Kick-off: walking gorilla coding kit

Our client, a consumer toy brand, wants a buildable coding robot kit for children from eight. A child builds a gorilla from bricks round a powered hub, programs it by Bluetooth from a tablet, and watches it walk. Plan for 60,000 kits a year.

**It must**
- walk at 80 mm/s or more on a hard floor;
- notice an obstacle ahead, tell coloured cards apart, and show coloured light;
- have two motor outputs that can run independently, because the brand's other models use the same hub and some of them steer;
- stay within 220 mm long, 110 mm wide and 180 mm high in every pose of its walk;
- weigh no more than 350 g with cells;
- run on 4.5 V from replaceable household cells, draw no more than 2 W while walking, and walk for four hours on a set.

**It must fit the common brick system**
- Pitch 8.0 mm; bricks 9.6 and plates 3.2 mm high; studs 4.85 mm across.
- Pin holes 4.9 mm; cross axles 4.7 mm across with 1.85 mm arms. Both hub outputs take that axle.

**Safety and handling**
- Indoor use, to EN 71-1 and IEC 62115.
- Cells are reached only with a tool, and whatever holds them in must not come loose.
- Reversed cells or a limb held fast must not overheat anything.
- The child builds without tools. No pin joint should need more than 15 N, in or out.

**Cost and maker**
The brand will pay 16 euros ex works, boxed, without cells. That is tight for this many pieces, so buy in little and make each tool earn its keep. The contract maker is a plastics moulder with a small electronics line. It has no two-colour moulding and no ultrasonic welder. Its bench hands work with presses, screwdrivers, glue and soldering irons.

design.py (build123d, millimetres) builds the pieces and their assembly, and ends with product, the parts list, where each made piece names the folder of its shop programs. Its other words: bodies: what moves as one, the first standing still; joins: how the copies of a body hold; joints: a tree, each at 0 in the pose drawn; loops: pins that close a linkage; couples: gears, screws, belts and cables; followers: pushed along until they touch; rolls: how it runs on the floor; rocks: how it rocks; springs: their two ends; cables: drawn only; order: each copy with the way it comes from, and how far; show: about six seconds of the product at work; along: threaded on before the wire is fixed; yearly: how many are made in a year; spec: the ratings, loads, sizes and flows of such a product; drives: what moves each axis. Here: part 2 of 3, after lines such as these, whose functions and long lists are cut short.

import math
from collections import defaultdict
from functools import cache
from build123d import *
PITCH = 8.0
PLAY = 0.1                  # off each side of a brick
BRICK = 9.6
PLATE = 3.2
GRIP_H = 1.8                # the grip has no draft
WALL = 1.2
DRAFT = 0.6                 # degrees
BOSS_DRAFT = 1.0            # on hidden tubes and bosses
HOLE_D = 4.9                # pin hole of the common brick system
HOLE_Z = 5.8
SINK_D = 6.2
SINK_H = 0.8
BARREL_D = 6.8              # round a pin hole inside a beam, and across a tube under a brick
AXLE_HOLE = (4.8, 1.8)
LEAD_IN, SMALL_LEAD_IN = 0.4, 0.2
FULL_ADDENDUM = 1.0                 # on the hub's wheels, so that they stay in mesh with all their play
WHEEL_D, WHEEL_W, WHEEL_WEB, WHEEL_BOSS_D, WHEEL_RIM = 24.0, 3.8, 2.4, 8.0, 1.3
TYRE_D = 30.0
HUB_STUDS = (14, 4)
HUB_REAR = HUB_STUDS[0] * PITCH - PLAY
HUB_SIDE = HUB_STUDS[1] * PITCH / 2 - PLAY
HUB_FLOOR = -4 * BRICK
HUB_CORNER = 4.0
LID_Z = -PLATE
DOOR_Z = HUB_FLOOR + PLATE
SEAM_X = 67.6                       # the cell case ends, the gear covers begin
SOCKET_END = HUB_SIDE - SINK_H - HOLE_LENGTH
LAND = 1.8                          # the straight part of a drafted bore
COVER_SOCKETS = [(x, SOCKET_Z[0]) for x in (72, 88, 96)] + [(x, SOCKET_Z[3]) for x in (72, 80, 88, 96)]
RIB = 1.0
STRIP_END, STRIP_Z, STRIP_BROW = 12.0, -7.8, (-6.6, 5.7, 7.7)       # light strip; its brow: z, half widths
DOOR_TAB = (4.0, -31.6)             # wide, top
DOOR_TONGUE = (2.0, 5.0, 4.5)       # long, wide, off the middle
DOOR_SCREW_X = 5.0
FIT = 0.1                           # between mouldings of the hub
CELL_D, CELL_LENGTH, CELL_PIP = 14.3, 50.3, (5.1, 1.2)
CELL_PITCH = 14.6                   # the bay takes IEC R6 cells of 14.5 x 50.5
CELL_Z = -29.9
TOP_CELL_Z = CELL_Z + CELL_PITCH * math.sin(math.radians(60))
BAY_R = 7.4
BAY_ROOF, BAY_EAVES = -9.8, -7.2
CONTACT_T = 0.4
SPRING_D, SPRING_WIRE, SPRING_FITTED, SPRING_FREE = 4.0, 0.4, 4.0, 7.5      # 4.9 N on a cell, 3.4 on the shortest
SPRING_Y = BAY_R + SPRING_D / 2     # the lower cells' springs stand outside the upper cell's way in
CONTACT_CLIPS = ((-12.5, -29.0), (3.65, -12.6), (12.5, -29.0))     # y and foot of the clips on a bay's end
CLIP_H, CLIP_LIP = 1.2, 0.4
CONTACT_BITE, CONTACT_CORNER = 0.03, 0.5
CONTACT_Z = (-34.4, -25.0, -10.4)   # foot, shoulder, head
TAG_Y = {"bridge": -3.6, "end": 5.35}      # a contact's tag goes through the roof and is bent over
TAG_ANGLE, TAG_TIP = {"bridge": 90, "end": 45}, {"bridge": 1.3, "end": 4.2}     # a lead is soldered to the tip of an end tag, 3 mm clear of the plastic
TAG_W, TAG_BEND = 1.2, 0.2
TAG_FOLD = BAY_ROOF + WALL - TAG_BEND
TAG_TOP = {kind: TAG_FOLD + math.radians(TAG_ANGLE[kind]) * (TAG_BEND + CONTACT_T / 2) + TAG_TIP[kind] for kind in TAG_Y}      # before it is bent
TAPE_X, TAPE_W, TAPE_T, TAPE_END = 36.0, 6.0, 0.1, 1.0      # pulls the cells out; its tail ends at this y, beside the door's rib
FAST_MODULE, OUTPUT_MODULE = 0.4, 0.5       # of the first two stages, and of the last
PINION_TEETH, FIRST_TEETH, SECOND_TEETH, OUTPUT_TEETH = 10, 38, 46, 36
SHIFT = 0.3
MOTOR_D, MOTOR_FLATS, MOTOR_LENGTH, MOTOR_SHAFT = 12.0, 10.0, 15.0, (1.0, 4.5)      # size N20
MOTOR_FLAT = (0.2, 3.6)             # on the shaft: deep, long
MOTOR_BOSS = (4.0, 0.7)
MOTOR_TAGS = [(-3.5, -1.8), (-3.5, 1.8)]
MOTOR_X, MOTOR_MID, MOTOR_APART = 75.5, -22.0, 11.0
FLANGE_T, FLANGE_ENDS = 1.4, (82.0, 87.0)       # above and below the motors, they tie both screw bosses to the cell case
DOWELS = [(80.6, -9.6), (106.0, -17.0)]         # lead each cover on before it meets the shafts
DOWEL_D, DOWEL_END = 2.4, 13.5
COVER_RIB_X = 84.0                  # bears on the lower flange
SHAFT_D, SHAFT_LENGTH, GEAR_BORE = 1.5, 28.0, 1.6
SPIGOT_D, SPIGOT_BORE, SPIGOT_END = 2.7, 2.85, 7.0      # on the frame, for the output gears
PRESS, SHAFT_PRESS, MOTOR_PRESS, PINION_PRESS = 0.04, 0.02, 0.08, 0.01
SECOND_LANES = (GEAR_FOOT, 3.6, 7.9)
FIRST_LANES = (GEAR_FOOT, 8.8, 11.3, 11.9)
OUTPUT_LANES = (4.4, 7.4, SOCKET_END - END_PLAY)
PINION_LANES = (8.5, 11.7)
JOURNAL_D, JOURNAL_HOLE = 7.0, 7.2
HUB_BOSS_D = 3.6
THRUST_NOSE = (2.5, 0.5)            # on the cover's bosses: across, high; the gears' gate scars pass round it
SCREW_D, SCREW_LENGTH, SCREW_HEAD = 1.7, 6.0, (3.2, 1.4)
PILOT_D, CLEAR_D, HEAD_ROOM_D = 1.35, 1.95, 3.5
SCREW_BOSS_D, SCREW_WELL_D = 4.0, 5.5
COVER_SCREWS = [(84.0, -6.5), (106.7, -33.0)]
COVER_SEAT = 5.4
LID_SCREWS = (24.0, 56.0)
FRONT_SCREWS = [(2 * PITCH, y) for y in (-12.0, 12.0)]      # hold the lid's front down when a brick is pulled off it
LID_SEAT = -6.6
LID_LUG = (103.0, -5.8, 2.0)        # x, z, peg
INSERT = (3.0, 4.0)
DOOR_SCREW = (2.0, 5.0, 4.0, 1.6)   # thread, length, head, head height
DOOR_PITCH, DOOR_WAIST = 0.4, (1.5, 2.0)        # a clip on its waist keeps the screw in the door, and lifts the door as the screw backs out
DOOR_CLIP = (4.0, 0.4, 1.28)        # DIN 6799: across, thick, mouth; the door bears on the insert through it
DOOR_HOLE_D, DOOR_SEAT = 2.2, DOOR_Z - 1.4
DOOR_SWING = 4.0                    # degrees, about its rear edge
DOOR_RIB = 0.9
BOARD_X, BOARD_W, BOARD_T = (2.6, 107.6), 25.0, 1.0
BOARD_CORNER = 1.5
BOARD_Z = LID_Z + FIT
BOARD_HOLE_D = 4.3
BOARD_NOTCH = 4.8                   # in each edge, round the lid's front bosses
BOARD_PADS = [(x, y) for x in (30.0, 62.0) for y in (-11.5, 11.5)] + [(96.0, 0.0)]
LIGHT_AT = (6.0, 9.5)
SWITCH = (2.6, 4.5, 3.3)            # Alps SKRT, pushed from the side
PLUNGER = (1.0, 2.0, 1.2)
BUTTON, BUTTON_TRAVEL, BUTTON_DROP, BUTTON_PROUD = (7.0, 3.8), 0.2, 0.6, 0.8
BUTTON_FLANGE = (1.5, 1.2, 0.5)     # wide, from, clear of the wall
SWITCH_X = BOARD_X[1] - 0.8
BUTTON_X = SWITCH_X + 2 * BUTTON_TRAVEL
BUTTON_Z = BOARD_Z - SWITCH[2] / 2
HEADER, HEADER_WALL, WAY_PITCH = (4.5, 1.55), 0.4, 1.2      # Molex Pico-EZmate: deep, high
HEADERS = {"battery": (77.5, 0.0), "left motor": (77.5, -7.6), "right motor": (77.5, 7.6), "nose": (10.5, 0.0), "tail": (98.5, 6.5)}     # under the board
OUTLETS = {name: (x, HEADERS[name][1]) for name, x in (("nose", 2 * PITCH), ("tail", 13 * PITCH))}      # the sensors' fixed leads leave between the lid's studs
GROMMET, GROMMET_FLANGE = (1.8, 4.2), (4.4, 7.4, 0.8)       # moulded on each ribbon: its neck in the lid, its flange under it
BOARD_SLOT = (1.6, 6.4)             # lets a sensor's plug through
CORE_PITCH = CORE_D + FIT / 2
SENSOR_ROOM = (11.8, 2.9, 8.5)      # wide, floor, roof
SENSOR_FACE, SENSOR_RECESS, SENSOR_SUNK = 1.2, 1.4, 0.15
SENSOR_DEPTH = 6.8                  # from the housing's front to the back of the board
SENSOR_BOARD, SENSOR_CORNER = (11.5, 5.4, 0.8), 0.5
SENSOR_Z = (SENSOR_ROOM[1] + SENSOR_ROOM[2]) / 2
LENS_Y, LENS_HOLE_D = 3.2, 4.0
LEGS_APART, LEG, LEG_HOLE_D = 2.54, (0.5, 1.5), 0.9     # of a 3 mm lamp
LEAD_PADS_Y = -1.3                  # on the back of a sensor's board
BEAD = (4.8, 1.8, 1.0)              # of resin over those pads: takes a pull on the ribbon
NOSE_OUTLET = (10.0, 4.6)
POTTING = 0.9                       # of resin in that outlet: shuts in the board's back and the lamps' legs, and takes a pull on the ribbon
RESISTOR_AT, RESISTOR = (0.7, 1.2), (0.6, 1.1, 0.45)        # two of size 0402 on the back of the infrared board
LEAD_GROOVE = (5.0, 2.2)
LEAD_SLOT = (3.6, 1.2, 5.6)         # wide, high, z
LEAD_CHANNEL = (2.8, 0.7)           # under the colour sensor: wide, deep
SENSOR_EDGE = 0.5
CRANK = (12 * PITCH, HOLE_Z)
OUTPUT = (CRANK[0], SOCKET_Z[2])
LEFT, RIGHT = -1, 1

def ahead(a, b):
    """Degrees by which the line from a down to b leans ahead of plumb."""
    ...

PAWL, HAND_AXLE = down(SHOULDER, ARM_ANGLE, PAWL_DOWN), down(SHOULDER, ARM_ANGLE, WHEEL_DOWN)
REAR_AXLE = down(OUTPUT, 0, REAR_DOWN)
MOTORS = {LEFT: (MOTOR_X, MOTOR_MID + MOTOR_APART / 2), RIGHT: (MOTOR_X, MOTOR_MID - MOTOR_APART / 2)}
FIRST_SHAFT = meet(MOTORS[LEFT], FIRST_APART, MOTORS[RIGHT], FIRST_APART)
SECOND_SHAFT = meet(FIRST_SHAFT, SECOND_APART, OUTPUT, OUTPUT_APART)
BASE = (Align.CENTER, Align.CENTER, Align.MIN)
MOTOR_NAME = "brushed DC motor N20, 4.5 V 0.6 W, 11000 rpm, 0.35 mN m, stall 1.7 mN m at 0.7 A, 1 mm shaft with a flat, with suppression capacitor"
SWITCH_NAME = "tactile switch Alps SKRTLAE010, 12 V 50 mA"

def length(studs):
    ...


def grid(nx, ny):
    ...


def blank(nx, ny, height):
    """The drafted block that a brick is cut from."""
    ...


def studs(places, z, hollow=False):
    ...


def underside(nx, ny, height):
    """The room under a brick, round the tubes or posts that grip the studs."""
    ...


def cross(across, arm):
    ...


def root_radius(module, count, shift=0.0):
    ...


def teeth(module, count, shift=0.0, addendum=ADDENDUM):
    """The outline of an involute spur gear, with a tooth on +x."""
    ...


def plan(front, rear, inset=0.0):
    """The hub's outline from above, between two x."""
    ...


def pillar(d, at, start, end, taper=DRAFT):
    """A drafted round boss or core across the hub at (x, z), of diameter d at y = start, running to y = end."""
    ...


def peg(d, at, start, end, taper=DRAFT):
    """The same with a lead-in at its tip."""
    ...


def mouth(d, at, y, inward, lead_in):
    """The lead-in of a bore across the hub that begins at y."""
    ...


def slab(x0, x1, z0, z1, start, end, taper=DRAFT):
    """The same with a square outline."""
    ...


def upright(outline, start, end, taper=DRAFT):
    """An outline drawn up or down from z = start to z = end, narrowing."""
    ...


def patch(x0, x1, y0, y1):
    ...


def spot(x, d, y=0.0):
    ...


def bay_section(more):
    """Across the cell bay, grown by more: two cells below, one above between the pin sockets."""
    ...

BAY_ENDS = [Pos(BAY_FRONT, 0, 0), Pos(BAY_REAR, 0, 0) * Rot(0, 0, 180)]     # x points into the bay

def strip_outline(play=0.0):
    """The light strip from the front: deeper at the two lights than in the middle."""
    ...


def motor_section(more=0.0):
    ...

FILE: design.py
def contact_seat():
    """Three grooved clips hang from the roof at a bay's end; the contacts are pressed up into them."""
    with BuildPart() as clips:
        for y, foot in CONTACT_CLIPS:
            with BuildSketch(Plane.XY.offset(foot)):
                add(patch(-0.5, CLIP_H, y - RIB / 2 - CLIP_LIP, y + RIB / 2 + CLIP_LIP))
                add(patch(0, CONTACT_T - CONTACT_BITE, y - RIB - CLIP_LIP, y + RIB + CLIP_LIP), mode=Mode.SUBTRACT)
                add(patch(-0.5, CLIP_H, y - RIB / 2, y + RIB / 2))
            extrude(amount=BAY_EAVES - foot)
        extrude(bay_section(WALL / 2), amount=PITCH, both=True, mode=Mode.INTERSECT)
    return clips.part


def make_hub_lid():
    """Studded all over."""
    with BuildPart() as piece:
        add(upright(plan(0, 2 * HUB_REAR), LID_Z, 0))
        add(upright(plan(0, 2 * HUB_REAR, WALL), LID_Z, -WALL), mode=Mode.SUBTRACT)
        add(studs([(x + HUB_STUDS[0] * PITCH / 2, y) for x, y in grid(*HUB_STUDS)], 0))
        for x, y in FRONT_SCREWS:  # ties to the rim
            add(upright(patch(x - WALL, x + WALL, y, math.copysign(HUB_SIDE - WALL / 2, y)), -WALL, LID_Z))
        for x, y in [(x, 0) for x in LID_SCREWS] + FRONT_SCREWS:
            add(upright(spot(x, SCREW_BOSS_D, y), -WALL, LID_SEAT))
            with Locations((x, y, LID_SEAT)):
                Cylinder(PILOT_D / 2, -WALL - LID_SEAT, align=BASE, mode=Mode.SUBTRACT)
        with Locations(*[(x, y, BOARD_Z + BOARD_T) for x, y in BOARD_PADS]):
            Cylinder(1.0, -WALL - BOARD_Z - BOARD_T, align=BASE)
        x, z, peg_d = LID_LUG
        for side in (LEFT, RIGHT):  # lugs that the gear covers' pegs hold down
            add(upright(patch(x - 2.5, x + 2.5, side * (HUB_SIDE - WALL - 3 * FIT), side * (HUB_SIDE - 2 * WALL - 4 * FIT)), -WALL, z - peg_d - 0.3))
            add(upright(patch(x - 2.5, x + 2.5, side * (HUB_SIDE - WALL / 2), side * (HUB_SIDE - 2 * WALL)), -WALL, LID_Z, 0))
            add(pillar(peg_d + 2 * FIT, (x, z), side * HUB_SIDE, side * BOARD_W / 2, 0), mode=Mode.SUBTRACT)
        with BuildSketch():
            with Locations(*OUTLETS.values()):
                SlotOverall(GROMMET[1] - PRESS, GROMMET[0] - PRESS, rotation=90)
        extrude(amount=-WALL, mode=Mode.SUBTRACT)
    return piece.part


def make_cell_door():
    """Hooks its two tongues into the gear covers, and is screwed shut in front; the screw's clip lies in a recess inside."""
    head = DOOR_SCREW[2]
    long, wide, off = DOOR_TONGUE
    with BuildPart() as piece:
        add(upright(plan(0, SEAM_X), DOOR_Z, HUB_FLOOR))
        add(upright(plan(0, SEAM_X - WALL, WALL), DOOR_Z, HUB_FLOOR + WALL), mode=Mode.SUBTRACT)
        add(upright(patch(PLAY, PLAY + WALL, -DOOR_TAB[0] / 2, DOOR_TAB[0] / 2), DOOR_Z, DOOR_TAB[1]))
        add(upright(patch(DOOR_SCREW_X, SEAM_X - WALL / 2, -DOOR_RIB / 2, DOOR_RIB / 2), HUB_FLOOR + WALL, DOOR_Z, 0))  # between the lower cells
        with Locations((DOOR_SCREW_X, 0, HUB_FLOOR + WALL)):
            Cylinder(head / 2 + WALL + FIT, PLATE - WALL, align=BASE)
        with Locations((DOOR_SCREW_X, 0, HUB_FLOOR)):
            Cylinder(head / 2 + 2 * FIT, DOOR_SEAT - HUB_FLOOR, align=BASE, mode=Mode.SUBTRACT)
            Cylinder(DOOR_HOLE_D / 2, PLATE, align=BASE, mode=Mode.SUBTRACT)
        with Locations((DOOR_SCREW_X, 0, DOOR_Z - DOOR_CLIP[1])):
            Cylinder(DOOR_CLIP[0] / 2 + 2 * FIT, DOOR_CLIP[1], align=BASE, mode=Mode.SUBTRACT)
        with Locations(*[(SEAM_X - WALL / 2, side * off, HUB_FLOOR + WALL + 2 * FIT) for side in (LEFT, RIGHT)]):
            Box(long + WALL / 2, wide, WALL, align=(Align.MIN, Align.CENTER, Align.MIN))
    return piece.part


def cover_shell(inset):
    """The outside of the left gear cover, or with inset the room in it, which is open to the front and the top."""
    front, rear, out = SEAM_X + 2 * FIT - inset, HUB_REAR - inset, inset - HUB_SIDE
    lean = HUB_SIDE * math.tan(math.radians(DRAFT))
    with BuildPart() as block:
        with BuildSketch(Plane.XY.offset(HUB_FLOOR)) as outline:
            Polygon((front, 0), (front + lean, out), (rear - lean, out), (rear, 0), align=None)
            fillet(outline.vertices().sort_by_distance((rear, out, 0))[0], HUB_CORNER - inset)
        extrude(amount=-HUB_FLOOR)
        with BuildSketch(Plane.YZ):
            Polygon((0, HUB_FLOOR + inset), (0, LID_Z + inset), (-HUB_SIDE, LID_Z + inset - lean), (-HUB_SIDE, HUB_FLOOR + inset + lean), align=None)
        extrude(amount=2 * HUB_REAR, both=True, mode=Mode.INTERSECT)
    return block.part


def button_notch():
    """Half the button's opening in the rear wall."""
    return slab(HUB_REAR - 2 * WALL, HUB_REAR + 1, BUTTON_Z - BUTTON_DROP - BUTTON[1] / 2 - 2 * FIT, 0, 0, -BUTTON[0] / 2 - 2 * FIT)


@cache
def make_left_gear_cover():
    """Closes the gear train on one side: pin sockets, the output's bearing, the shafts' ends, two dowel tubes, two screw wells."""
    inner, clear = WALL - HUB_SIDE, -COVER_SEAT - 2 * FIT
    x, z, peg_d = LID_LUG
    with BuildPart() as piece:
        add(cover_shell(0))
        add(cover_shell(WALL), mode=Mode.SUBTRACT)
        add([pillar(BARREL_D + 1.5 * PLAY, at, inner, -SOCKET_END, BOSS_DRAFT) for at in COVER_SOCKETS])
        add(pillar(JOURNAL_HOLE + 2 * WALL + 2 * PLAY, OUTPUT, inner, -SOCKET_END, BOSS_DRAFT))
        add([pillar(SCREW_WELL_D + 3 * PLAY, at, inner, -COVER_SEAT, BOSS_DRAFT) for at in COVER_SCREWS])
        for at, lane in ((FIRST_SHAFT, FIRST_LANES[-1]), (SECOND_SHAFT, SECOND_LANES[-1])):
            end = -lane - 2 * FIT
            add([pillar(HUB_BOSS_D + FIT, at, inner, end - THRUST_NOSE[1], BOSS_DRAFT), pillar(THRUST_NOSE[0], at, end - THRUST_NOSE[1], end, 0)])
            add([pillar(SHAFT_D + FIT / 2, at, inner + FIT, -lane, -DRAFT), mouth(SHAFT_D + FIT / 2, at, end, LEFT, SMALL_LEAD_IN)], mode=Mode.SUBTRACT)
        for at in DOWELS:
            add(pillar(DOWEL_D + 2 * WALL + FIT, at, inner, clear))
            add([pillar(DOWEL_D + 2 * FIT, at, clear, inner + FIT), mouth(DOWEL_D + 2 * FIT, at, clear, LEFT, SMALL_LEAD_IN)], mode=Mode.SUBTRACT)
        add(slab(COVER_RIB_X - FLANGE_T / 2, COVER_RIB_X + FLANGE_T / 2, HUB_FLOOR + WALL / 2, MOTORS[RIGHT][1] - MOTOR_FLATS / 2 + FIT, inner, clear))
        add(slab(MOTOR_X - 2.2, MOTOR_X - 0.9, MOTOR_MID - 1.8, MOTOR_MID + 1.8, inner, -MOTOR_LENGTH / 2 - 2 * FIT))  # keeps the motors against their stops
        add([pillar(2 * WALL, at, inner, -MOTOR_LENGTH / 2 - MOTOR_SHAFT[1] - 4 * FIT, BOSS_DRAFT) for at in MOTORS.values()])  # keep the pinion on its shaft
        add(peg(peg_d, (x, z), inner, inner + 1.8, 0))
        for at in COVER_SOCKETS:
            add([pillar(HOLE_D - PRESS, at, -SOCKET_END, -HUB_SIDE, -BOSS_DRAFT), pillar(SINK_D, at, SINK_H - HUB_SIDE, -HUB_SIDE, 0)], mode=Mode.SUBTRACT)
        add([pillar(JOURNAL_HOLE, OUTPUT, LAND - HUB_SIDE, end, taper) for end, taper in ((-HUB_SIDE, 0), (-PITCH, -BOSS_DRAFT))], mode=Mode.SUBTRACT)
        for at in COVER_SCREWS:
            add(pillar(HEAD_ROOM_D + 3 * PLAY, at, -HUB_SIDE, -COVER_SEAT - WALL, BOSS_DRAFT), mode=Mode.SUBTRACT)
            add(pillar(CLEAR_D, at, 0, -HUB_SIDE, 0), mode=Mode.SUBTRACT)
        add(button_notch(), mode=Mode.SUBTRACT)
    return piece.part


def make_right_gear_cover():
    with BuildPart() as piece:
        mirror(make_left_gear_cover(), about=Plane.XZ)
    return piece.part


def light_catcher(side):
    """The underside of the shelf that takes the light of one lamp into the strip."""
    with BuildSketch(Plane.XY.offset(STRIP_Z + 1)) as shelf:
        add(patch(0, LIGHT_AT[0] + 2, side * (LIGHT_AT[1] - 2), side * HUB_SIDE))
        add(plan(0, STRIP_END, 1.5 * WALL), mode=Mode.INTERSECT)
    return shelf.sketch


def make_light_strip():
    """Lies in the notch round the hub's front."""
    with BuildPart() as piece:
        add(upright(plan(0, STRIP_END), LID_Z, STRIP_Z))
        extrude(strip_outline(), amount=STRIP_END, mode=Mode.INTERSECT)
        add(upright(plan(0, STRIP_END, WALL + 2 * FIT), LID_Z, STRIP_Z - 1.5))
        add(upright(plan(0, 2 * STRIP_END, 2 * WALL + FIT), STRIP_Z - 1.5, LID_Z), mode=Mode.SUBTRACT)
        for side in (LEFT, RIGHT):
            extrude(light_catcher(side), amount=WALL)
    return piece.part


def make_button():
    """Pressed on the switch's plunger, along z; its flange keeps it behind the rear wall."""
    wide, start, clear = BUTTON_FLANGE
    with BuildPart() as piece:
        with BuildSketch():
            with Locations((0, -BUTTON_DROP)):
                RectangleRounded(*BUTTON, 0.8)
        extrude(amount=HUB_REAR + BUTTON_PROUD - BUTTON_X, taper=DRAFT)
        with Locations((0, -BUTTON_DROP, start)):
            Box(BUTTON[0] + 2 * wide, BUTTON[1] - 2 * FIT, HUB_REAR - WALL - clear - BUTTON_X - start, align=BASE)
        Box(PLUNGER[1] - PRESS, PLUNGER[2] - PRESS, SWITCH_X + PLUNGER[0] - BUTTON_X, align=BASE, mode=Mode.SUBTRACT)
    return piece.part


# ---------------------------------------------------------------- the gear train, along z from the middle of the hub
def wheel_blank(module, count, start, end):
    """A moulded wheel between two z, cored from above down to its web."""
    with BuildPart() as wheel:
        extrude(Plane.XY.offset(start) * teeth(module, count, -SHIFT, FULL_ADDENDUM), amount=end - start)
        with Locations((0, 0, start + WALL)):
            Cylinder(root_radius(module, count, -SHIFT) - WALL, end - start, align=BASE, mode=Mode.SUBTRACT)
    return wheel.part


def pinion_teeth(module, start):
    return Plane.XY.offset(start) * teeth(module, PINION_TEETH, SHIFT)


def countersink(d, z):
    """The lead-in of a bore that begins at z and runs up."""
    return Pos(0, 0, z) * Cone(d / 2 + SMALL_LEAD_IN, d / 2 - SMALL_LEAD_IN, 2 * SMALL_LEAD_IN, align=BASE, mode=Mode.PRIVATE)


def shaft_section(d):
    """The motor's shaft where it has its flat."""
    with BuildSketch() as section:
        Circle(d / 2)
        with Locations((d / 2 - MOTOR_FLAT[0], 0)):
            Rectangle(d, d, align=(Align.MIN, Align.CENTER), mode=Mode.SUBTRACT)
    return section.sketch


def make_pinion():
    start, end = PINION_LANES
    with BuildPart() as piece:
        extrude(pinion_teeth(FAST_MODULE, start), amount=end - start)
        extrude(shaft_section(MOTOR_SHAFT[0] - PINION_PRESS), amount=end, mode=Mode.SUBTRACT)
        add(countersink(MOTOR_SHAFT[0], start), mode=Mode.SUBTRACT)
    return piece.part


def make_first_gear():
    start, step, face, end = FIRST_LANES
    with BuildPart() as piece:
        add(wheel_blank(FAST_MODULE, FIRST_TEETH, step, face))
        extrude(pinion_teeth(FAST_MODULE, start), amount=step - start)
        with Locations((0, 0, step)):
            Cylinder(GEAR_BORE / 2 + WALL + FIT, end - step, align=BASE)
        Cylinder(GEAR_BORE / 2, end, align=BASE, mode=Mode.SUBTRACT)
        add(countersink(GEAR_BORE, start), mode=Mode.SUBTRACT)
    return piece.part


def make_second_gear():
    start, step, end = SECOND_LANES
    with BuildPart() as piece:
        add(wheel_blank(FAST_MODULE, SECOND_TEETH, start + 2 * FIT, step))
        extrude(pinion_teeth(OUTPUT_MODULE, start + WALL), amount=end - start - WALL)
        with Locations((0, 0, start)):
            Cylinder(HUB_BOSS_D / 2, WALL, align=BASE)
        Cylinder(GEAR_BORE / 2, end, align=BASE, mode=Mode.SUBTRACT)
        add(countersink(GEAR_BORE, start), mode=Mode.SUBTRACT)
    return piece.part


def make_output_gear():
    """Runs in the cover and on the frame's spigot; its socket takes a cross axle of the common brick system."""
    step, face, shoulder = OUTPUT_LANES
    with BuildPart() as piece:
        add(wheel_blank(OUTPUT_MODULE, OUTPUT_TEETH, step, face))
        with BuildSketch(Plane.XZ):
            Polygon((0, step), (JOURNAL_D / 2 + 0.8, step), (JOURNAL_D / 2 + 0.7, shoulder), (JOURNAL_D / 2, shoulder),
                    (JOURNAL_D / 2, HUB_SIDE - FIT - LEAD_IN), (JOURNAL_D / 2 - LEAD_IN, HUB_SIDE - FIT), (0, HUB_SIDE - FIT), align=None)
        revolve(axis=Axis.Z)
        extrude(Plane.XY.offset(PITCH) * cross(*AXLE_HOLE), amount=PITCH, mode=Mode.SUBTRACT)
        Cylinder(SPIGOT_BORE / 2, SPIGOT_END + 3 * FIT, align=BASE, mode=Mode.SUBTRACT)
    return piece.part


# ---------------------------------------------------------------- cell contacts, flat: x across the bay, y up
def between_clips(k):
    return CONTACT_CLIPS[k][0] + RIB / 2 - CONTACT_BITE, CONTACT_CLIPS[k + 1][0] - RIB / 2 + CONTACT_BITE


def bridge_corners():
    (left, right), (foot, shoulder, head), near, far = between_clips(0), CONTACT_Z, TAG_Y["bridge"] + TAG_W / 2, TAG_Y["bridge"] - TAG_W / 2
    return [(left, foot), (right, foot), (right, head), (near, head), (near, TAG_TOP["bridge"]), (far, TAG_TOP["bridge"]), (far, shoulder + 2), (left + 2, shoulder), (left, shoulder)]


def end_corners():
    (left, right), (foot, shoulder, head), near, far = between_clips(1), CONTACT_Z, TAG_Y["end"] - TAG_W / 2, TAG_Y["end"] + TAG_W / 2
    return [(left, foot), (right, foot), (right, shoulder), (right - 2, shoulder), (far, shoulder + 2), (far, TAG_TOP["end"]), (near, TAG_TOP["end"]), (near, head + 0.4), (left, head - 0.6)]


def contact_blank(corners):
    with BuildPart() as blank:
        with BuildSketch() as outline:
            Polygon(*corners, align=None)
            fillet(outline.vertices(), CONTACT_CORNER)
        extrude(amount=CONTACT_T)
    return blank.part


def contact(corners, kind):
    """The blank, with its tag bent back over the bay's end wall."""
    heading = Vector(0, 1, 0).rotate(Axis.X, -TAG_ANGLE[kind])
    with BuildPart() as piece:
        add(contact_blank(corners))
        split(bisect_by=Plane((0, TAG_FOLD, 0), z_dir=(0, -1, 0)))
        revolve(piece.faces().sort_by(Axis.Y)[-1], Axis((0, TAG_FOLD, -TAG_BEND), (-1, 0, 0)), TAG_ANGLE[kind])
        extrude(piece.faces().sort_by(Axis((0, 0, 0), heading))[-1], amount=TAG_TIP[kind])
        fillet(piece.faces().sort_by(Axis((0, 0, 0), heading))[-1].edges().sort_by(SortBy.LENGTH)[:2], CONTACT_CORNER)
    return piece.part


def make_bridge_contact():
    """Joins a lower cell to the upper one."""
    return contact(bridge_corners(), "bridge")


def make_end_contact():
    """Meets one lower cell; the lead is soldered to its tag."""
    return contact(end_corners(), "end")


def make_cell_spring():
    with BuildPart() as piece:
        Cylinder(SPRING_D / 2, SPRING_FITTED, align=BASE)
        Cylinder(SPRING_D / 2 - SPRING_WIRE, SPRING_FITTED, align=BASE, mode=Mode.SUBTRACT)
    return piece.part


# ---------------------------------------------------------------- boards and sensors
def make_main_board():
    """Hangs under the lid with all its parts downward, so that its y is the hub's -y."""
    with BuildPart() as piece:
        with BuildSketch():
            with Locations((sum(BOARD_X) / 2, 0)):
                RectangleRounded(BOARD_X[1] - BOARD_X[0], BOARD_W, BOARD_CORNER)
            with Locations(*[(x, 0) for x in LID_SCREWS]):
                Circle(BOARD_HOLE_D / 2, mode=Mode.SUBTRACT)
            with Locations(*[(x, y + math.copysign(BOARD_NOTCH / 2, y)) for x, y in FRONT_SCREWS]):
                SlotOverall(2 * BOARD_NOTCH, BOARD_NOTCH, rotation=90, mode=Mode.SUBTRACT)
            with Locations(*[(x, -y) for x, y in OUTLETS.values()]):
                SlotOverall(BOARD_SLOT[1], BOARD_SLOT[0], rotation=90, mode=Mode.SUBTRACT)
        extrude(amount=BOARD_T)
    return piece.part


def sensor_board():
    with BuildPart() as piece:
        with BuildSketch():
            RectangleRounded(*SENSOR_BOARD[:2], SENSOR_CORNER)
        extrude(amount=SENSOR_BOARD[2])
    return piece.part


def make_infrared_board():
    with BuildPart() as piece:
        add(sensor_board())
        with GridLocations(2 * LENS_Y, LEGS_APART, 2, 2):
            Cylinder(LEG_HOLE_D / 2, SENSOR_BOARD[2], align=BASE, mode=Mode.SUBTRACT)
    return piece.part


def make_colour_board():
    return sensor_board()


def sensor_housing(nx, edge=0.0):
    """A brick two studs wide, open toward +x for a board and the face that shuts it in."""
    front, (wide, floor, roof) = length(nx) / 2, SENSOR_ROOM
    with BuildPart() as piece:
        add(blank(nx, 2, BRICK))
        if edge:
            fillet(piece.edges().filter_by_position(Axis.Z, PLATE, 2 * BRICK), edge)
        add(underside(nx, 2, GRIP_H + FIT / 2), mode=Mode.SUBTRACT)
        add(studs(grid(nx, 2), BRICK))
        with Locations((front, 0, 0)):
            Box(2 * SENSOR_SUNK, wide, BRICK, align=BASE, mode=Mode.SUBTRACT)
        with Locations((front, 0, floor)):  # the wall stays below the face, to grip the studs
            Box(2 * SENSOR_RECESS, wide, BRICK, align=BASE, mode=Mode.SUBTRACT)
        with BuildSketch(Plane.YZ.offset(front - SENSOR_RECESS)):
            with Locations((0, SENSOR_Z)):
                Rectangle(wide, roof - floor)
        extrude(amount=SENSOR_RECESS - SENSOR_DEPTH, taper=DRAFT, mode=Mode.SUBTRACT)
    return piece.part


def make_nose_housing():
    with BuildPart() as piece:
        add(sensor_housing(1))
        with Locations((-PITCH / 2, 0, SENSOR_Z)):  # the lead leaves at the back
            Box(PITCH / 2, *NOSE_OUTLET, mode=Mode.SUBTRACT)
    return piece.part


def make_tail_housing():
    (wide, deep), (slot_wide, slot_high, slot_z) = LEAD_GROOVE, LEAD_SLOT
    back = -length(2) / 2
    with BuildPart() as piece:
        add(sensor_housing(2, SENSOR_EDGE))
        Box(length(3), *LEAD_CHANNEL, align=BASE, mode=Mode.SUBTRACT)
        add(upright(patch(back - 1, back + deep, -wide / 2, wide / 2), BRICK, 0), mode=Mode.SUBTRACT)
        with BuildSketch(Plane.YZ.offset(-back - SENSOR_DEPTH)):
            with Locations((0, SENSOR_Z)):
                Rectangle(SENSOR_ROOM[0] - 1.2, SENSOR_BOARD[1] - 0.5)
        extrude(amount=2 * back + SENSOR_DEPTH + deep + WALL, taper=DRAFT, mode=Mode.SUBTRACT)
        with Locations((back, 0, slot_z)):
            Box(PITCH, slot_wide, slot_high, mode=Mode.SUBTRACT)
    return piece.part


def make_sensor_face():
    """Has two windows, and a baffle between them that holds the board down; lies along z from its outer face."""
    wide, floor, roof = SENSOR_ROOM
    with BuildPart() as piece:
        with Locations((0, (BRICK + floor) / 2 - SENSOR_Z)):
            Box(wide + PRESS, BRICK - floor, SENSOR_FACE, align=BASE)
        with BuildSketch(Plane.XY.offset(SENSOR_FACE)):
            Rectangle(WALL, roof - floor + PRESS)
        extrude(amount=SENSOR_DEPTH - SENSOR_SUNK - SENSOR_FACE - SENSOR_BOARD[2], taper=DRAFT)
        with Locations((-LENS_Y, 0), (LENS_Y, 0)):
            Cylinder(LENS_HOLE_D / 2, SENSOR_FACE, align=BASE, mode=Mode.SUBTRACT)
    return piece.part


# ================================================================ bought parts
def make_motor_can():
    """Its face is at z = half its length, so that the middle of the can is the origin."""
    with BuildPart() as piece:
        extrude(motor_section(), amount=MOTOR_LENGTH / 2, both=True)
        Cylinder(MOTOR_BOSS[0] / 2, MOTOR_LENGTH + 2 * MOTOR_BOSS[1])
        with Locations(*[(x, y, -MOTOR_LENGTH / 2) for x, y in MOTOR_TAGS]):
            Box(1.2, 0.3, 2.4)
        with Locations((0, 0, -MOTOR_LENGTH / 2 + 1)):
            Cylinder(MOTOR_FLATS / 2 - 1.2, MOTOR_LENGTH - 2, align=BASE, mode=Mode.SUBTRACT)
        with Locations((0, 0, -MOTOR_LENGTH / 2)):
            Cylinder(MOTOR_SHAFT[0] / 2 + 0.02, 2 * MOTOR_LENGTH, align=BASE, mode=Mode.SUBTRACT)
    return piece.part


def make_motor_rotor():
    with BuildPart() as piece:
        Cylinder(MOTOR_FLATS / 2 - 1.4, MOTOR_LENGTH - 2.2)
        with Locations((0, 0, -MOTOR_LENGTH / 2 + FIT)):
            Cylinder(MOTOR_SHAFT[0] / 2, MOTOR_LENGTH + MOTOR_SHAFT[1] - MOTOR_FLAT[1] - FIT, align=BASE)
        extrude(Plane.XY.offset(MOTOR_LENGTH / 2 + MOTOR_SHAFT[1]) * shaft_section(MOTOR_SHAFT[0]), amount=-MOTOR_FLAT[1])
    return piece.part


def make_gear_shaft():
    with BuildPart() as piece:
        Cylinder(SHAFT_D / 2, SHAFT_LENGTH, align=BASE)
        chamfer(piece.edges().filter_by(GeomType.CIRCLE), SHAFT_D / 10)
    return piece.part


def pan_head(d, long, head, high, point):
    with BuildPart() as piece:
        with BuildSketch(Plane.XZ):
            Polygon((0, -long), (point[0] / 2, -long), (d / 2, point[1] - long), (d / 2, 0), (head / 2, 0), (head / 2, high / 2), (head / 3, high), (0, high), align=None)
        revolve(axis=Axis.Z)
        extrude(Plane.XY.offset(high / 2) * cross(head / 2, head / 8), amount=high, mode=Mode.SUBTRACT)
    return piece.part


def make_case_screw():
    return pan_head(SCREW_D, SCREW_LENGTH, *SCREW_HEAD, (0.3, 0.8 * SCREW_D))


def make_door_screw():
    waist, long = DOOR_WAIST
    with BuildPart() as piece:
        add(pan_head(*DOOR_SCREW, (1.5, 0.25)))
        with BuildSketch():
            Circle(DOOR_SCREW[0])
            Circle(waist / 2, mode=Mode.SUBTRACT)
        extrude(amount=-long, mode=Mode.SUBTRACT)
    return piece.part


def make_door_clip():
    """An E-clip, open toward +x."""
    outside, thick, gap = DOOR_CLIP
    with BuildPart() as piece:
        with BuildSketch():
            Circle(outside / 2)
            Circle(DOOR_WAIST[0] / 2, mode=Mode.SUBTRACT)
            Rectangle(outside, gap, align=(Align.MIN, Align.CENTER), mode=Mode.SUBTRACT)
        extrude(amount=thick)
    return piece.part


def make_insert():
    with BuildPart() as piece:
        Cylinder(INSERT[0] / 2, INSERT[1], align=(Align.CENTER, Align.CENTER, Align.MAX))
        Cylinder(DOOR_SCREW[0] / 2, 3 * INSERT[1], mode=Mode.SUBTRACT)
    return piece.part


def make_cell():
    with BuildPart() as piece:
        Cylinder(CELL_D / 2, CELL_LENGTH - CELL_PIP[1], align=BASE)
        chamfer(piece.edges().filter_by(GeomType.CIRCLE), 0.45)
        Cylinder(CELL_PIP[0] / 2, CELL_LENGTH, align=BASE)
    return piece.part


def make_cell_tape():
    """Glued to the wall over the left cell, it lies over all three; its tail is folded under the right one, on the door."""
    top, side, bend = BAY_ROOF - TAPE_T / 2 - TOP_CELL_Z, BAY_R - TAPE_T / 2, 1.0
    lower = Vector(CELL_PITCH / 2, CELL_Z)
    centre = Vector(top + bend, CELL_Z + math.sqrt((side + bend) ** 2 - (top + bend - lower.X) ** 2))
    touch = lower + (centre - lower) * side / (side + bend)
    tail = HUB_FLOOR + WALL + TAPE_T / 2
    fold = CELL_Z - tail
    with BuildPart() as piece:
        with BuildSketch(Plane.YZ):
            with BuildLine():
                RadiusArc((0, TOP_CELL_Z + top), (top, TOP_CELL_Z), top)
                Line((top, TOP_CELL_Z), (top, centre.Y))
                RadiusArc((top, centre.Y), touch, -bend)
                RadiusArc(touch, lower + (side, 0), side)
                mirror(about=Plane.YZ)
                RadiusArc(lower + (side, 0), (lower.X + side - fold, tail), fold)
                Line((lower.X + side - fold, tail), (TAPE_END, tail))
            trace(line_width=TAPE_T)
        extrude(amount=TAPE_W / 2, both=True)
    return piece.part


def make_lead_bead():
    with BuildPart() as piece:
        Box(*BEAD, align=(Align.CENTER, Align.CENTER, Align.MAX))
        Box(4 * CORE_PITCH, CORE_PITCH, 2 * BEAD[2], mode=Mode.SUBTRACT)
    return piece.part


def make_nose_potting():
    with BuildPart() as piece:
        Box(*NOSE_OUTLET, POTTING, align=(Align.CENTER, Align.CENTER, Align.MAX))
        with GridLocations(2 * LENS_Y, LEGS_APART, 2, 2):
            Cylinder(LEG[0] / 2, 2 * (LEG[1] - SENSOR_BOARD[2]), mode=Mode.SUBTRACT)
        with Locations(*[(side * RESISTOR_AT[0], RESISTOR_AT[1]) for side in (LEFT, RIGHT)]):
            Box(*RESISTOR, align=(Align.CENTER, Align.CENTER, Align.MAX), mode=Mode.SUBTRACT)
        with Locations((0, LEAD_PADS_Y)):
            Box(4 * CORE_PITCH, CORE_PITCH, 2 * POTTING, mode=Mode.SUBTRACT)
    return piece.part


def make_lead_grommet():
    """Flush with the lid's top at z = 0; its flange passes a pull on the ribbon to the lid."""
    with BuildPart() as piece:
        with BuildSketch():
            SlotOverall(GROMMET[1], GROMMET[0], rotation=90)
        extrude(amount=-WALL)
        chamfer(piece.faces().sort_by(Axis.Z)[-1].edges(), SMALL_LEAD_IN)
        with BuildSketch(Plane.XY.offset(-WALL)):
            RectangleRounded(*GROMMET_FLANGE[:2], RIB)
        extrude(amount=-GROMMET_FLANGE[2])
        Box(CORE_PITCH, 4 * CORE_PITCH, BRICK, mode=Mode.SUBTRACT)
    return piece.part


def lens():
    """A 3 mm lamp or phototransistor on its flange."""
    with BuildPart() as piece:
        Cylinder(1.5, 5.16, align=BASE)
        fillet(piece.edges().sort_by(Axis.Z)[-1], 1.45)
        Cylinder(1.9, 1.0, align=BASE)
        with GridLocations(0, LEGS_APART, 1, 2):
            Cylinder(LEG[0] / 2, LEG[1], align=(Align.CENTER, Align.CENTER, Align.MAX))
    return piece.part


def make_infrared_emitter():
    return lens()


def make_infrared_receiver():
    return lens()


def plug_outline(ways, more=0.0):
    """One rear corner is cut off as the key; the wires leave toward +x."""
    x, y, key = HEADER[0] / 2 - HEADER_WALL + more, (ways + 1) * WAY_PITCH / 2 - FIT + more, WAY_PITCH / 2
    with BuildSketch(Plane.XY.offset(HEADER_WALL)) as outline:
        Polygon((x, -y), (x, y), (key - x, y), (-x, y - key), (-x, -y), align=None)
    return outline.sketch


def header(ways):
    with BuildPart() as piece:
        Box(HEADER[0], (ways + 1.5) * WAY_PITCH, HEADER[1], align=BASE)
        extrude(plug_outline(ways, -PRESS / 2), amount=HEADER[1], mode=Mode.SUBTRACT)
        with Locations((HEADER[0] / 2, 0, HEADER_WALL)):
            Box(HEADER[0] / 2, (ways - 0.25) * WAY_PITCH, HEADER[1], align=BASE, mode=Mode.SUBTRACT)
    return piece.part

def plug(ways):
    with BuildPart() as piece:
        extrude(plug_outline(ways), amount=HEADER[1] - HEADER_WALL)
    return piece.part


def make_power_header():
    return header(2)


def make_sensor_header():
    return header(4)


def make_power_plug():
    return plug(2)


def make_sensor_plug():
    return plug(4)


def make_switch():
    """Stands on the board, with its plunger toward +x at the origin."""
    with BuildPart() as piece:
        Box(*SWITCH, align=(Align.MAX, Align.CENTER, Align.CENTER))
        Box(1.6, PLUNGER[1] + FIT, PLUNGER[2] + FIT, align=(Align.MAX, Align.CENTER, Align.CENTER), mode=Mode.SUBTRACT)
    return piece.part


def make_plunger():
    with BuildPart() as piece:
        with Locations((PLUNGER[0], 0)):
            Box(PLUNGER[0] + 1.6 - BUTTON_TRAVEL, *PLUNGER[1:], align=(Align.MAX, Align.CENTER, Align.CENTER))
    return piece.part


# ================================================================ what the robot is made of
GREEN, YELLOW, ORANGE, WHITE = "#22a048 plastic", "#f0d81e plastic", "#f0861e plastic", "#f4f2ef plastic"
GREY, DARK, BLACK, TAN, BLUE = "#b9bcc0 plastic", "#63676d plastic", "#1c1c1e plastic", "#d2c088 plastic", "#1558c8 plastic"
ACETAL = "acetal (POM)"


def made(folder, finish, material="ABS", **more):
    return {"folder": folder, "material": material, "finish": finish, **more}


PIECES = {
    "Beam 1x2": made("beam_1x2", GREEN),
    "Beam 1x4": made("beam_1x4", GREEN),
    "Beam 1x6": made("beam_1x6", GREEN),
    "Beam 1x8": made("beam_1x8", GREEN),
    "Beam 1x12": made("beam_1x12", GREEN),
    "Beam 1x16": made("beam_1x16", GREEN),
    "Shoulder post": made("shoulder_post", GREEN),
    "Pawl beam": made("beam_1x4", GREEN),
    "Axle brick": made("axle_brick", WHITE),
    "Side stud brick": made("side_stud_brick", WHITE),
    "Yellow brick 1x2": made("brick_1x2", YELLOW),
    "Orange brick 1x2": made("brick_1x2", ORANGE),
    "Orange brick 1x4": made("brick_1x4", ORANGE),
    "White brick 1x4": made("brick_1x4", WHITE),
    "Orange brick 2x4": made("brick_2x4", ORANGE),
    "Orange plate 1x2": made("plate_1x2", ORANGE),
    "White plate 1x2": made("plate_1x2", WHITE),
    "White plate 1x3": made("plate_1x3", WHITE),
    "White plate 1x4": made("plate_1x4", WHITE),
    "White plate 1x6": made("plate_1x6", WHITE),
    "White plate 1x8": made("plate_1x8", WHITE),
    "White plate 2x2": made("plate_2x2", WHITE),
    "White plate 2x3": made("plate_2x3", WHITE),
    "Dark plate 2x3": made("plate_2x3", DARK),
    "Orange holed plate 2x6": made("holed_plate_2x6", ORANGE),
    "Orange holed plate 2x8": made("holed_plate_2x8", ORANGE),
    "White holed plate 2x8": made("holed_plate_2x8", WHITE),
    "Tile 1x4": made("tile_1x4", GREY),
    "Tile 1x8": made("tile_1x8", GREY),
    "Slope 1x2": made("slope_1x2", YELLOW),
    "Steep slope": made("steep_slope", YELLOW),
    "Low slope": made("low_slope", YELLOW),
    "Inverted slope": made("inverted_slope", YELLOW),
    "Curve 1x3": made("curve_1x3", YELLOW),
    "Curve 1x6": made("curve_1x6", YELLOW),
    "Arch": made("arch", WHITE),
    "Hand": made("hand", WHITE),
    "Eye": made("eye", WHITE),
    "Ear": made("ear", "#8a8e94 plastic"),
    "Round plate 2x2": made("round_plate_2x2", GREEN),
    "Round plate 4x4": made("round_plate_4x4", WHITE),
    "Pivot pin": made("pivot_pin", GREY, ACETAL),
    "Black pin": made("tight_pin", BLACK, ACETAL),
    "Blue pin": made("tight_pin", BLUE, ACETAL),
    "Axle pin": made("axle_pin", TAN, ACETAL),
    "Drive axle": made("axle_3", GREY, ACETAL),
    "Crank axle": made("axle_4", GREY, ACETAL),
    "Stop pin": made("stop_pin", BLACK, ACETAL),
    "Pin sleeve": made("pin_sleeve", BLACK),
    "Stop axle": made("stop_axle", DARK, ACETAL),
    "Axle joiner": made("axle_joiner", BLACK, ACETAL),
    "Crank gear": made("crank_gear", GREY, ACETAL),
    "Drive gear": made("drive_gear", DARK, "PA6"),
    "Ratchet gear": made("ratchet_gear", TAN, ACETAL),
    "Wheel": made("wheel", DARK),
    "Tyre": made("tyre", "black rubber", "TPE"),
    "Hub case": made("hub_case", GREY),
    "Hub lid": made("hub_lid", GREY),
    "Cell door": made("cell_door", GREY),
    "Left gear cover": made("left_gear_cover", GREY),
    "Right gear cover": made("right_gear_cover", GREY),
    "Light strip": made("light_strip", "#2a8cff plastic", "PC"),
    "Button": made("button", WHITE),
    "Pinion": made("pinion", WHITE, ACETAL),
    "First gear": made("first_gear", TAN, "PA6"),
    "Second gear": made("second_gear", WHITE, ACETAL),
    "Output gear": made("output_gear", ORANGE, "PA6"),
    "Bridge contact": made("bridge_contact", "nickel", "steel DC01", set=True),
    "End contact": made("end_contact", "nickel", "steel DC01", set=True),
    "Cell spring": made("cell_spring", "nickel", "spring steel"),
    "Main board": made("main_board", "green", "FR4"),
    "Infrared board": made("infrared_board", "black", "FR4"),
    "Colour board": made("colour_board", "black", "FR4"),
    "Nose housing": made("nose_housing", GREY),
    "Tail housing": made("tail_housing", GREY),
    "Sensor face": made("sensor_face", GREY),
    "Motor can": {"bought": MOTOR_NAME, "finish": "zinc steel", "grams": 3.5},
    "Motor rotor": {"bought": MOTOR_NAME, "finish": "steel", "grams": 1.5},
    "Gear shaft": {"bought": "ISO2338 1.5x28"},
    "Case screw": {"bought": "TAPPING 1.7x6"},
    "Door screw": {"bought": "captive pan head screw M2 x 5 with a waisted shank, cross recess", "finish": "zinc steel", "grams": 0.2,
                   "threads": [{"male": True, "d": DOOR_SCREW[0], "pitch": DOOR_PITCH, "from": [0, 0, -DOOR_WAIST[1]], "to": [0, 0, -DOOR_SCREW[1]]}]},
    "Door clip": {"bought": "DIN6799 1.5"},
    "Insert": {"bought": "INSERT M2x4"},
    "Cell": {"bought": "CELL AA", "grams": 23},
    "Cell tape": {"bought": "woven polyester tape 6 x 0.1", "finish": "red fabric", "material": "fabric", "grams": 0.03},
    "Lead bead": {"bought": "epoxy potting resin, one bead", "finish": "clear", "material": "resin", "grams": 0.01},
    "Nose potting": {"bought": "epoxy potting resin, poured flush", "finish": GREY, "material": "resin", "grams": 0.05},
    "Lead grommet": {"bought": "PVC strain relief grommet, sold moulded on a ribbon lead of four cores", "finish": GREY, "material": "PVC", "grams": 0.04},
    "Infrared emitter": {"bought": "infrared LED 3 mm, 940 nm, 1.2 V 20 mA", "finish": "#55595e plastic", "grams": 0.1},
    "Infrared receiver": {"bought": "phototransistor 3 mm with daylight filter, 30 V", "finish": BLACK, "grams": 0.1},
    "Switch": {"bought": SWITCH_NAME, "finish": "steel", "grams": 0.1},
    "Plunger": {"bought": SWITCH_NAME, "finish": BLACK, "grams": 0.01},
    "Power header": {"bought": "connector Molex Pico-EZmate 78171-0002, board socket, 2 ways, 2.5 A", "finish": BLACK, "grams": 0.04},
    "Sensor header": {"bought": "connector Molex Pico-EZmate 78171-0004, board socket, 4 ways, 2 A", "finish": BLACK, "grams": 0.06},
    "Power plug": {"bought": "connector Molex Pico-EZmate 78172-0002, keyed plug, 2 ways, 2.5 A", "finish": WHITE, "grams": 0.03},
    "Sensor plug": {"bought": "connector Molex Pico-EZmate 78172-0004, keyed plug, 4 ways, 2 A", "finish": WHITE, "grams": 0.05},
}

# ================================================================ the build, step by step
def tilt(hand_axle):
    """Degrees nose up at which tyres and rear pulleys both touch the floor."""
    return math.degrees(math.asin((TYRE_D - WHEEL_D) / 2 / math.dist(hand_axle, REAR_AXLE))) + 90 - ahead(REAR_AXLE, hand_axle)


TILT = tilt(HAND_AXLE)
STAND = Pos(REAR_AXLE[0], 0, WHEEL_D / 2) * Rot(0, TILT, 0) * Pos(-REAR_AXLE[0], 0, -REAR_AXLE[1])       # from the hub's frame onto the floor
HUB = Location()
ON_WALL = Rot(90, 0, 0) * Rot(0, 90, 0)     # stands a flat piece up, its z toward +x
UP, DOWN, FRONT, REAR = (0, 0, 1), (0, 0, -1), (-1, 0, 0), (1, 0, 0)
SIDES = {"left": LEFT, "right": RIGHT}
INNER, MIDDLE, OUTER = 20, 28, 36           # the three lanes of beams beside the hub
FACE_Z = 2 * BRICK + PLATE
NOSE = Pos(-20, 0, FACE_Z) * Rot(0, 0, 180)
TAIL = Pos(112, 0, BRICK + PLATE)
CELLS = [(BAY_ENDS[0], 0, TOP_CELL_Z), (BAY_ENDS[1], -CELL_PITCH / 2, CELL_Z), (BAY_ENDS[1], CELL_PITCH / 2, CELL_Z)]     # their minus ends

places, bodies = defaultdict(list), defaultdict(list, frame=[])
joins, order, joints, loops, couples, followers, drives, springs, wheels = ([] for _ in range(9))


def point(x, y, z):
    return list((STAND * Pos(x, y, z)).position)


def way(direction, frame=HUB):
    return list((STAND * frame * Pos(*direction)).position - (STAND * frame).position)


def outward(side):
    return way((0, side, 0))


def limb(pivot, angle):
    """The frame of a beam that hangs on a pivot: x down its length, z along its studs, y as the hub's -y."""
    sin, cos = math.sin(math.radians(angle)), math.cos(math.radians(angle))
    return Plane((pivot[0], 0, pivot[1]), x_dir=(-sin, 0, -cos), z_dir=(-cos, 0, sin)).location * Pos(0, 0, -HOLE_Z)


def across(at, y, side, phase=0.0):
    """The place of a piece that turns about the hub's y at (x, z), its own z pointing to that side."""
    return Plane((at[0], y, at[1]), x_dir=(math.cos(math.radians(phase)), 0, math.sin(math.radians(phase))), z_dir=(0, side, 0)).location


def header_place(name):
    """Under the board; the wires leave toward the front."""
    return Pos(*HEADERS[name], BOARD_Z) * Rot(0, 180, 0)


def sensor_seat(place, studs_long):
    return place * Pos(length(studs_long) / 2 - SENSOR_DEPTH, 0, SENSOR_Z) * ON_WALL


def meshing(driver, driver_phase, driver_teeth, driven, driven_teeth):
    """The phase at which a gear takes the teeth of its driver."""
    line = math.degrees(math.atan2(driven[1] - driver[1], driven[0] - driver[0]))
    return line + 180 + (180 - (driver_phase - line) * driver_teeth) / driven_teeth


def put(steps, piece, place, comes, on=(), join="press", body="frame", travel=30):
    """Adds a copy to the build, joined to those it is put on, and gives its name."""
    places[piece].append(STAND * place)
    name = f"{piece}-{len(places[piece])}"
    bodies[body].append(name)
    joins.extend([name, other, join] for other in on)
    if comes:
        steps.append({"put": [name], "from": comes, "travel": travel})
    return name


def bricklayer(steps, frame=HUB, body="frame", y_way=1):
    """Gives lay(piece, x, y, z, on, turn), which presses a brick on the studs of others, or from below under them."""
    def lay(piece, x, y, z, on=(), turn=0, below=False):
        return put(steps, piece, frame * Pos(x, y * y_way, z) * Rot(0, 0, turn), way(DOWN if below else UP, frame), on, body=body)
    return lay


def group(steps, name, inner, comes, travel=40):
    steps += [{"group": name, "steps": inner}, {"put": ["@" + name], "from": comes, "travel": travel}]


def hinge(name, on, at, y, **more):
    joints.append({"name": name, "type": "hinge", "on": on, "moves": name, "at": point(at[0], y, at[1]), "axis": [0, 1, 0], **more})


# ---------------------------------------------------------------- the hub
def fit_contacts(case):
    """The three cells lie in series, from the end contact in front (plus) to the one behind (minus). Each spring is soldered to its contact in a jig, before that meets the case."""
    put(order, "Insert", Pos(DOOR_SCREW_X, 0, DOOR_Z) * Rot(180, 0, 0), way(DOWN), [case])      # melted in by its knurl
    put(order, "End contact", BAY_ENDS[0] * ON_WALL, way(DOWN), [case], "stake", travel=40)
    for k, ((end, y, z), piece) in enumerate(zip(CELLS, ("Bridge contact", "Bridge contact", "End contact")), 1):
        steps, seat = [], end * Pos(CONTACT_T, y and math.copysign(SPRING_Y, y), z) * Rot(0, 90, 0)
        plate = put(steps, piece, end * ON_WALL, way(DOWN), [case], "stake")
        spring = put(steps, "Cell spring", seat, way(UP, seat), [plate], "solder")
        group(order, f"sprung contact {k}", steps, way(DOWN))
        springs.append({"copy": spring, "from": ["frame", point(*seat.position)], "to": ["frame", point(*(seat * Pos(0, 0, SPRING_FITTED)).position)]})
    put(order, "Cell tape", Pos(TAPE_X, 0, 0), way(DOWN), [case], "glue")


def train_phases(side):
    """Of the second gear, the first gear and the pinion."""
    second = meshing(OUTPUT, 0, OUTPUT_TEETH, SECOND_SHAFT, PINION_TEETH)
    first = meshing(SECOND_SHAFT, second, SECOND_TEETH, FIRST_SHAFT, PINION_TEETH)
    return second, first, meshing(FIRST_SHAFT, first, FIRST_TEETH, MOTORS[side], PINION_TEETH)


def fit_motors(case):
    """The shafts and motors that both gear trains stand on; gives each side's can and rotor. A shaft is pressed through onto an anvil, and has 0.6 to spare in each cover."""
    for at in (FIRST_SHAFT, SECOND_SHAFT):
        put(order, "Gear shaft", across(at, -SHAFT_LENGTH / 2, RIGHT), outward(LEFT), [case])
    motors = {}
    for name, side in SIDES.items():
        can, rotor = (across(MOTORS[side], 0, side, phase) for phase in (0, train_phases(side)[-1]))
        motors[side] = [put(order, "Motor can", can, None, [case]), put(order, "Motor rotor", rotor, None, body=f"{name} rotor")]
        order.append({"put": motors[side], "from": outward(-side), "travel": 35})
    return motors


def fit_gear_train(name, side, rotor):
    second_phase, first_phase, pinion_phase = train_phases(side)
    second = put(order, "Second gear", across(SECOND_SHAFT, 0, side, second_phase), outward(side), body=f"{name} second gear")
    output = put(order, "Output gear", across(OUTPUT, 0, side), outward(side), body=f"{name} output")
    first = put(order, "First gear", across(FIRST_SHAFT, 0, side, first_phase), outward(side), body=f"{name} first gear")
    pinion = put(order, "Pinion", across(MOTORS[side], 0, side, pinion_phase), outward(side), [rotor], body=f"{name} rotor")
    for part, at, lane in (("output", OUTPUT, SOCKET_END), ("second gear", SECOND_SHAFT, SECOND_LANES[1]), ("first gear", FIRST_SHAFT, FIRST_LANES[1]), ("rotor", MOTORS[side], 0)):
        hinge(f"{name} {part}", "frame", at, side * lane)
    couples.extend([{"follows": f"{name} second gear", "drive": f"{name} output", "ratio": -OUTPUT_TEETH / PINION_TEETH, "between": [second, output]},
                    {"follows": f"{name} first gear", "drive": f"{name} second gear", "ratio": -SECOND_TEETH / PINION_TEETH, "between": [first, second]},
                    {"follows": f"{name} rotor", "drive": f"{name} first gear", "ratio": -FIRST_TEETH / PINION_TEETH, "between": [pinion, first]}])
    return output


def fit_top():
    """Lid and board lie on their backs beside the case, within reach of its service loops, while all five plugs are pressed in; then they are turned over onto it. Gives the lid."""
    top, steps, at_switch = [], [], Pos(SWITCH_X, 0, BUTTON_Z)
    lid = put(top, "Hub lid", HUB, UP)
    for at in OUTLETS.values():     # each ribbon's bare end goes out through the lid, and its plug in through the board
        put(top, "Lead grommet", Pos(*at, 0), way(DOWN), [lid])
    board = put(steps, "Main board", Pos(0, 0, BOARD_Z + BOARD_T) * Rot(180, 0, 0), UP)
    switch, plunger = put(steps, "Switch", at_switch, None, [board], "solder"), put(steps, "Plunger", at_switch, None, body="button")
    steps.append({"put": [switch, plunger], "from": way(DOWN), "travel": 10})
    kinds = {name: "Sensor" if name in OUTLETS else "Power" for name in HEADERS}
    headers = {name: put(steps, f"{kind} header", header_place(name), way(DOWN), [board], "solder") for name, kind in kinds.items()}
    put(steps, "Button", at_switch * Pos(2 * BUTTON_TRAVEL, 0, 0) * ON_WALL, way(REAR), [plunger], body="button")
    group(top, "board", steps, way(DOWN))
    for name, kind in kinds.items():
        put(top, f"{kind} plug", header_place(name), way(DOWN), [headers[name]])
    group(order, "top", top, way(UP))
    joints.append({"name": "button", "type": "slide", "on": "frame", "moves": "button", "at": point(*at_switch.position), "axis": way(FRONT), "range": [0, BUTTON_TRAVEL]})
    return lid


def close_hub():
    """The lid's screws, gear covers, cells and door; gives each side's cover."""
    covers = {}
    for x, y in [(x, 0) for x in LID_SCREWS] + FRONT_SCREWS:
        put(order, "Case screw", Pos(x, y, LID_SEAT - WALL) * Rot(180, 0, 0), way(DOWN), travel=40)
    for name, side in SIDES.items():
        covers[side] = put(order, f"{name.title()} gear cover", HUB, outward(side))
        for at in COVER_SCREWS:
            put(order, "Case screw", across(at, side * (COVER_SEAT + WALL), side), outward(side))
    for end, y, z in CELLS:
        put(order, "Cell", end * Pos(CONTACT_T + SPRING_FITTED, y, z) * Rot(0, 90, 0), way(DOWN), travel=40)
    fit_door()
    return covers


def fit_door():
    """The screw is clipped into the door first; the door then hooks in by its tongues, and the screw draws it shut."""
    steps = []
    put(steps, "Cell door", HUB, UP)
    screw = put(steps, "Door screw", Pos(DOOR_SCREW_X, 0, DOOR_SEAT) * Rot(180, 0, 0), way(DOWN))
    clip = put(steps, "Door clip", Pos(DOOR_SCREW_X, 0, DOOR_Z - DOOR_CLIP[1]) * Rot(0, 0, 180), None, [screw], "snap")
    steps.append({"put": [clip], "path": [way((0, 0, DOOR_CLIP[1] + FIT)), way((PITCH, 0, 0))]})
    order.extend([{"group": "door", "steps": steps},
                  {"put": ["@door"], "turn": {"at": point(SEAM_X, 0, DOOR_Z), "axis": [0, 1, 0], "angle": -DOOR_SWING}, "path": [way((-DOOR_TONGUE[0] - 2 * FIT, 0, 0)), way((0, 0, -15))]}])


def fit_sensor(name, studs_long, board_piece, place, on, lenses=(), potting=None):
    """A board glued shut in its housing, which the kit brings on its fixed lead; it is pressed on the studs, and the lead laid in from outside."""
    steps, loaded, seat, out = [], [], sensor_seat(place, studs_long), way(REAR, place)
    housing = put(steps, f"{name.title()} housing", place, UP, on)
    board = put(loaded, board_piece, seat, out)
    for piece, y in lenses:
        put(loaded, piece, seat * Pos(y, 0, SENSOR_BOARD[2]), out, [board], "solder")
    if not potting:
        loaded.append({"put": [put(loaded, "Lead bead", seat * Pos(0, LEAD_PADS_Y, 0), None, [board], "glue")], "in_place": "poured"})
    group(steps, f"{name} board", loaded, out)
    put(steps, "Sensor face", seat * Pos(0, 0, SENSOR_DEPTH - SENSOR_SUNK) * Rot(0, 180, 0), out, [housing], "glue")
    if potting:
        steps.append({"put": [put(steps, potting, seat, None, [board], "glue")], "in_place": "poured"})
    group(order, name, steps, way(UP))
    return housing


# ---------------------------------------------------------------- the trunk and the head
def build_back(lid):
    """Gives the neck beams, and for each side what its tile lies on."""
    lay = bricklayer(order)
    rails = {side: lay("Beam 1x8", 32, side * 12, 0, [lid]) for side in (LEFT, RIGHT)}
    loin = lay("Orange brick 2x4", 72, 0, 0, [lid], 90)
    bearers = {side: lay("Beam 1x2", CRANK[0], side * 12, 0, [lid]) for side in rails}
    sleeve = put(order, "Pin sleeve", across((PITCH, HOLE_Z), 0, RIGHT), way(UP))
    for side, rail in rails.items():
        stop_pin = put(order, "Stop pin", across((PITCH, HOLE_Z), side * 16, -side), outward(side), [sleeve], "snap")
        joins.append([stop_pin, rail, "snap"])
    necks = {side: lay("Beam 1x4", 8, side * 12, BRICK, [rail]) for side, rail in rails.items()}
    lay("Orange brick 2x4", 32, 0, BRICK, rails.values(), 90)
    lay("Arch", 20, 0, 2 * BRICK, necks.values(), 90)
    return necks, {side: [loin, rails[side], bearers[side]] for side in rails}


def build_head(necks):
    lay = bricklayer(order)
    collars = {side: lay("White plate 1x4", 0, side * 12, 2 * BRICK, [neck]) for side, neck in necks.items()}
    lip = lay("Orange holed plate 2x6", -16, 0, 2 * BRICK - PLATE, collars.values(), 90, below=True)
    cheeks = []
    for side in necks:
        lay("Yellow brick 1x2", -16, side * 4, BRICK - PLATE, [lip], below=True)
        lay("Inverted slope", -20, side * 16, BRICK - PLATE, [lip], side * 90, below=True)
        cheeks.append(lay("Slope 1x2", -20, side * 16, 2 * BRICK, [lip], side * 90))
    nose = fit_sensor("nose", 1, "Infrared board", NOSE, [lay("Orange plate 1x2", -20, 0, 2 * BRICK, [lip], 90)], [("Infrared emitter", LENS_Y), ("Infrared receiver", -LENS_Y)], "Nose potting")
    lay("Arch", -20, 0, 3 * BRICK, [nose, *cheeks], 90)
    temples = {side: [lay("Side stud brick", x, side * 12, FACE_Z, [collar], side * 90) for x in (-12, -4)] for side, collar in collars.items()}
    nape = lay("White brick 1x4", 4, 0, FACE_Z, collars.values(), 90)
    brow = lay("White plate 1x4", -12, 0, FACE_Z + BRICK, [temples[LEFT][0], temples[RIGHT][0]], 90)
    skull = lay("White plate 2x2", 0, 0, FACE_Z + BRICK, [nape])
    for side in necks:
        lay("Steep slope", 0, side * 4, FACE_Z + BRICK + PLATE, [skull])
        lay("Low slope", 0, side * 12, FACE_Z + BRICK, [temples[side][1], nape], side * 90)
        orbits = [lay("Side stud brick", -12, side * y, FACE_Z + BRICK + PLATE, [brow], 180) for y in (4, 12)]
        lay("Slope 1x2", -12, side * 8, FACE_Z + 2 * BRICK + PLATE, orbits, side * 90)
        put(order, "Eye", Pos(-2 * PITCH + PLAY, side * 8, FACE_Z + BRICK + PLATE + HOLE_Z + PITCH / 2) * Rot(0, -90, 0), way(FRONT), orbits)
        ear_at = (-PITCH, FACE_Z + HOLE_Z + PITCH / 2)
        ear_plate = put(order, "Round plate 2x2", across(ear_at, side * HUB_SIDE, side), outward(side), temples[side])
        put(order, "Ear", across(ear_at, side * (HUB_SIDE + PLATE), side), outward(side), [ear_plate])


def close_back(beds):
    """Tiles, spine and tail go on last, over the crank axles."""
    lay = bricklayer(order)
    for side, bed in beds.items():
        lay("Tile 1x8", 72, side * 12, BRICK, bed)
    spine = lay("White holed plate 2x8", 88, 0, BRICK, beds[LEFT][:1])
    lay("White plate 2x2", 56, 0, BRICK + PLATE, [spine])
    lay("Round plate 4x4", 88, 0, BRICK + PLATE, [spine])
    fit_sensor("tail", 2, "Colour board", TAIL, [spine])
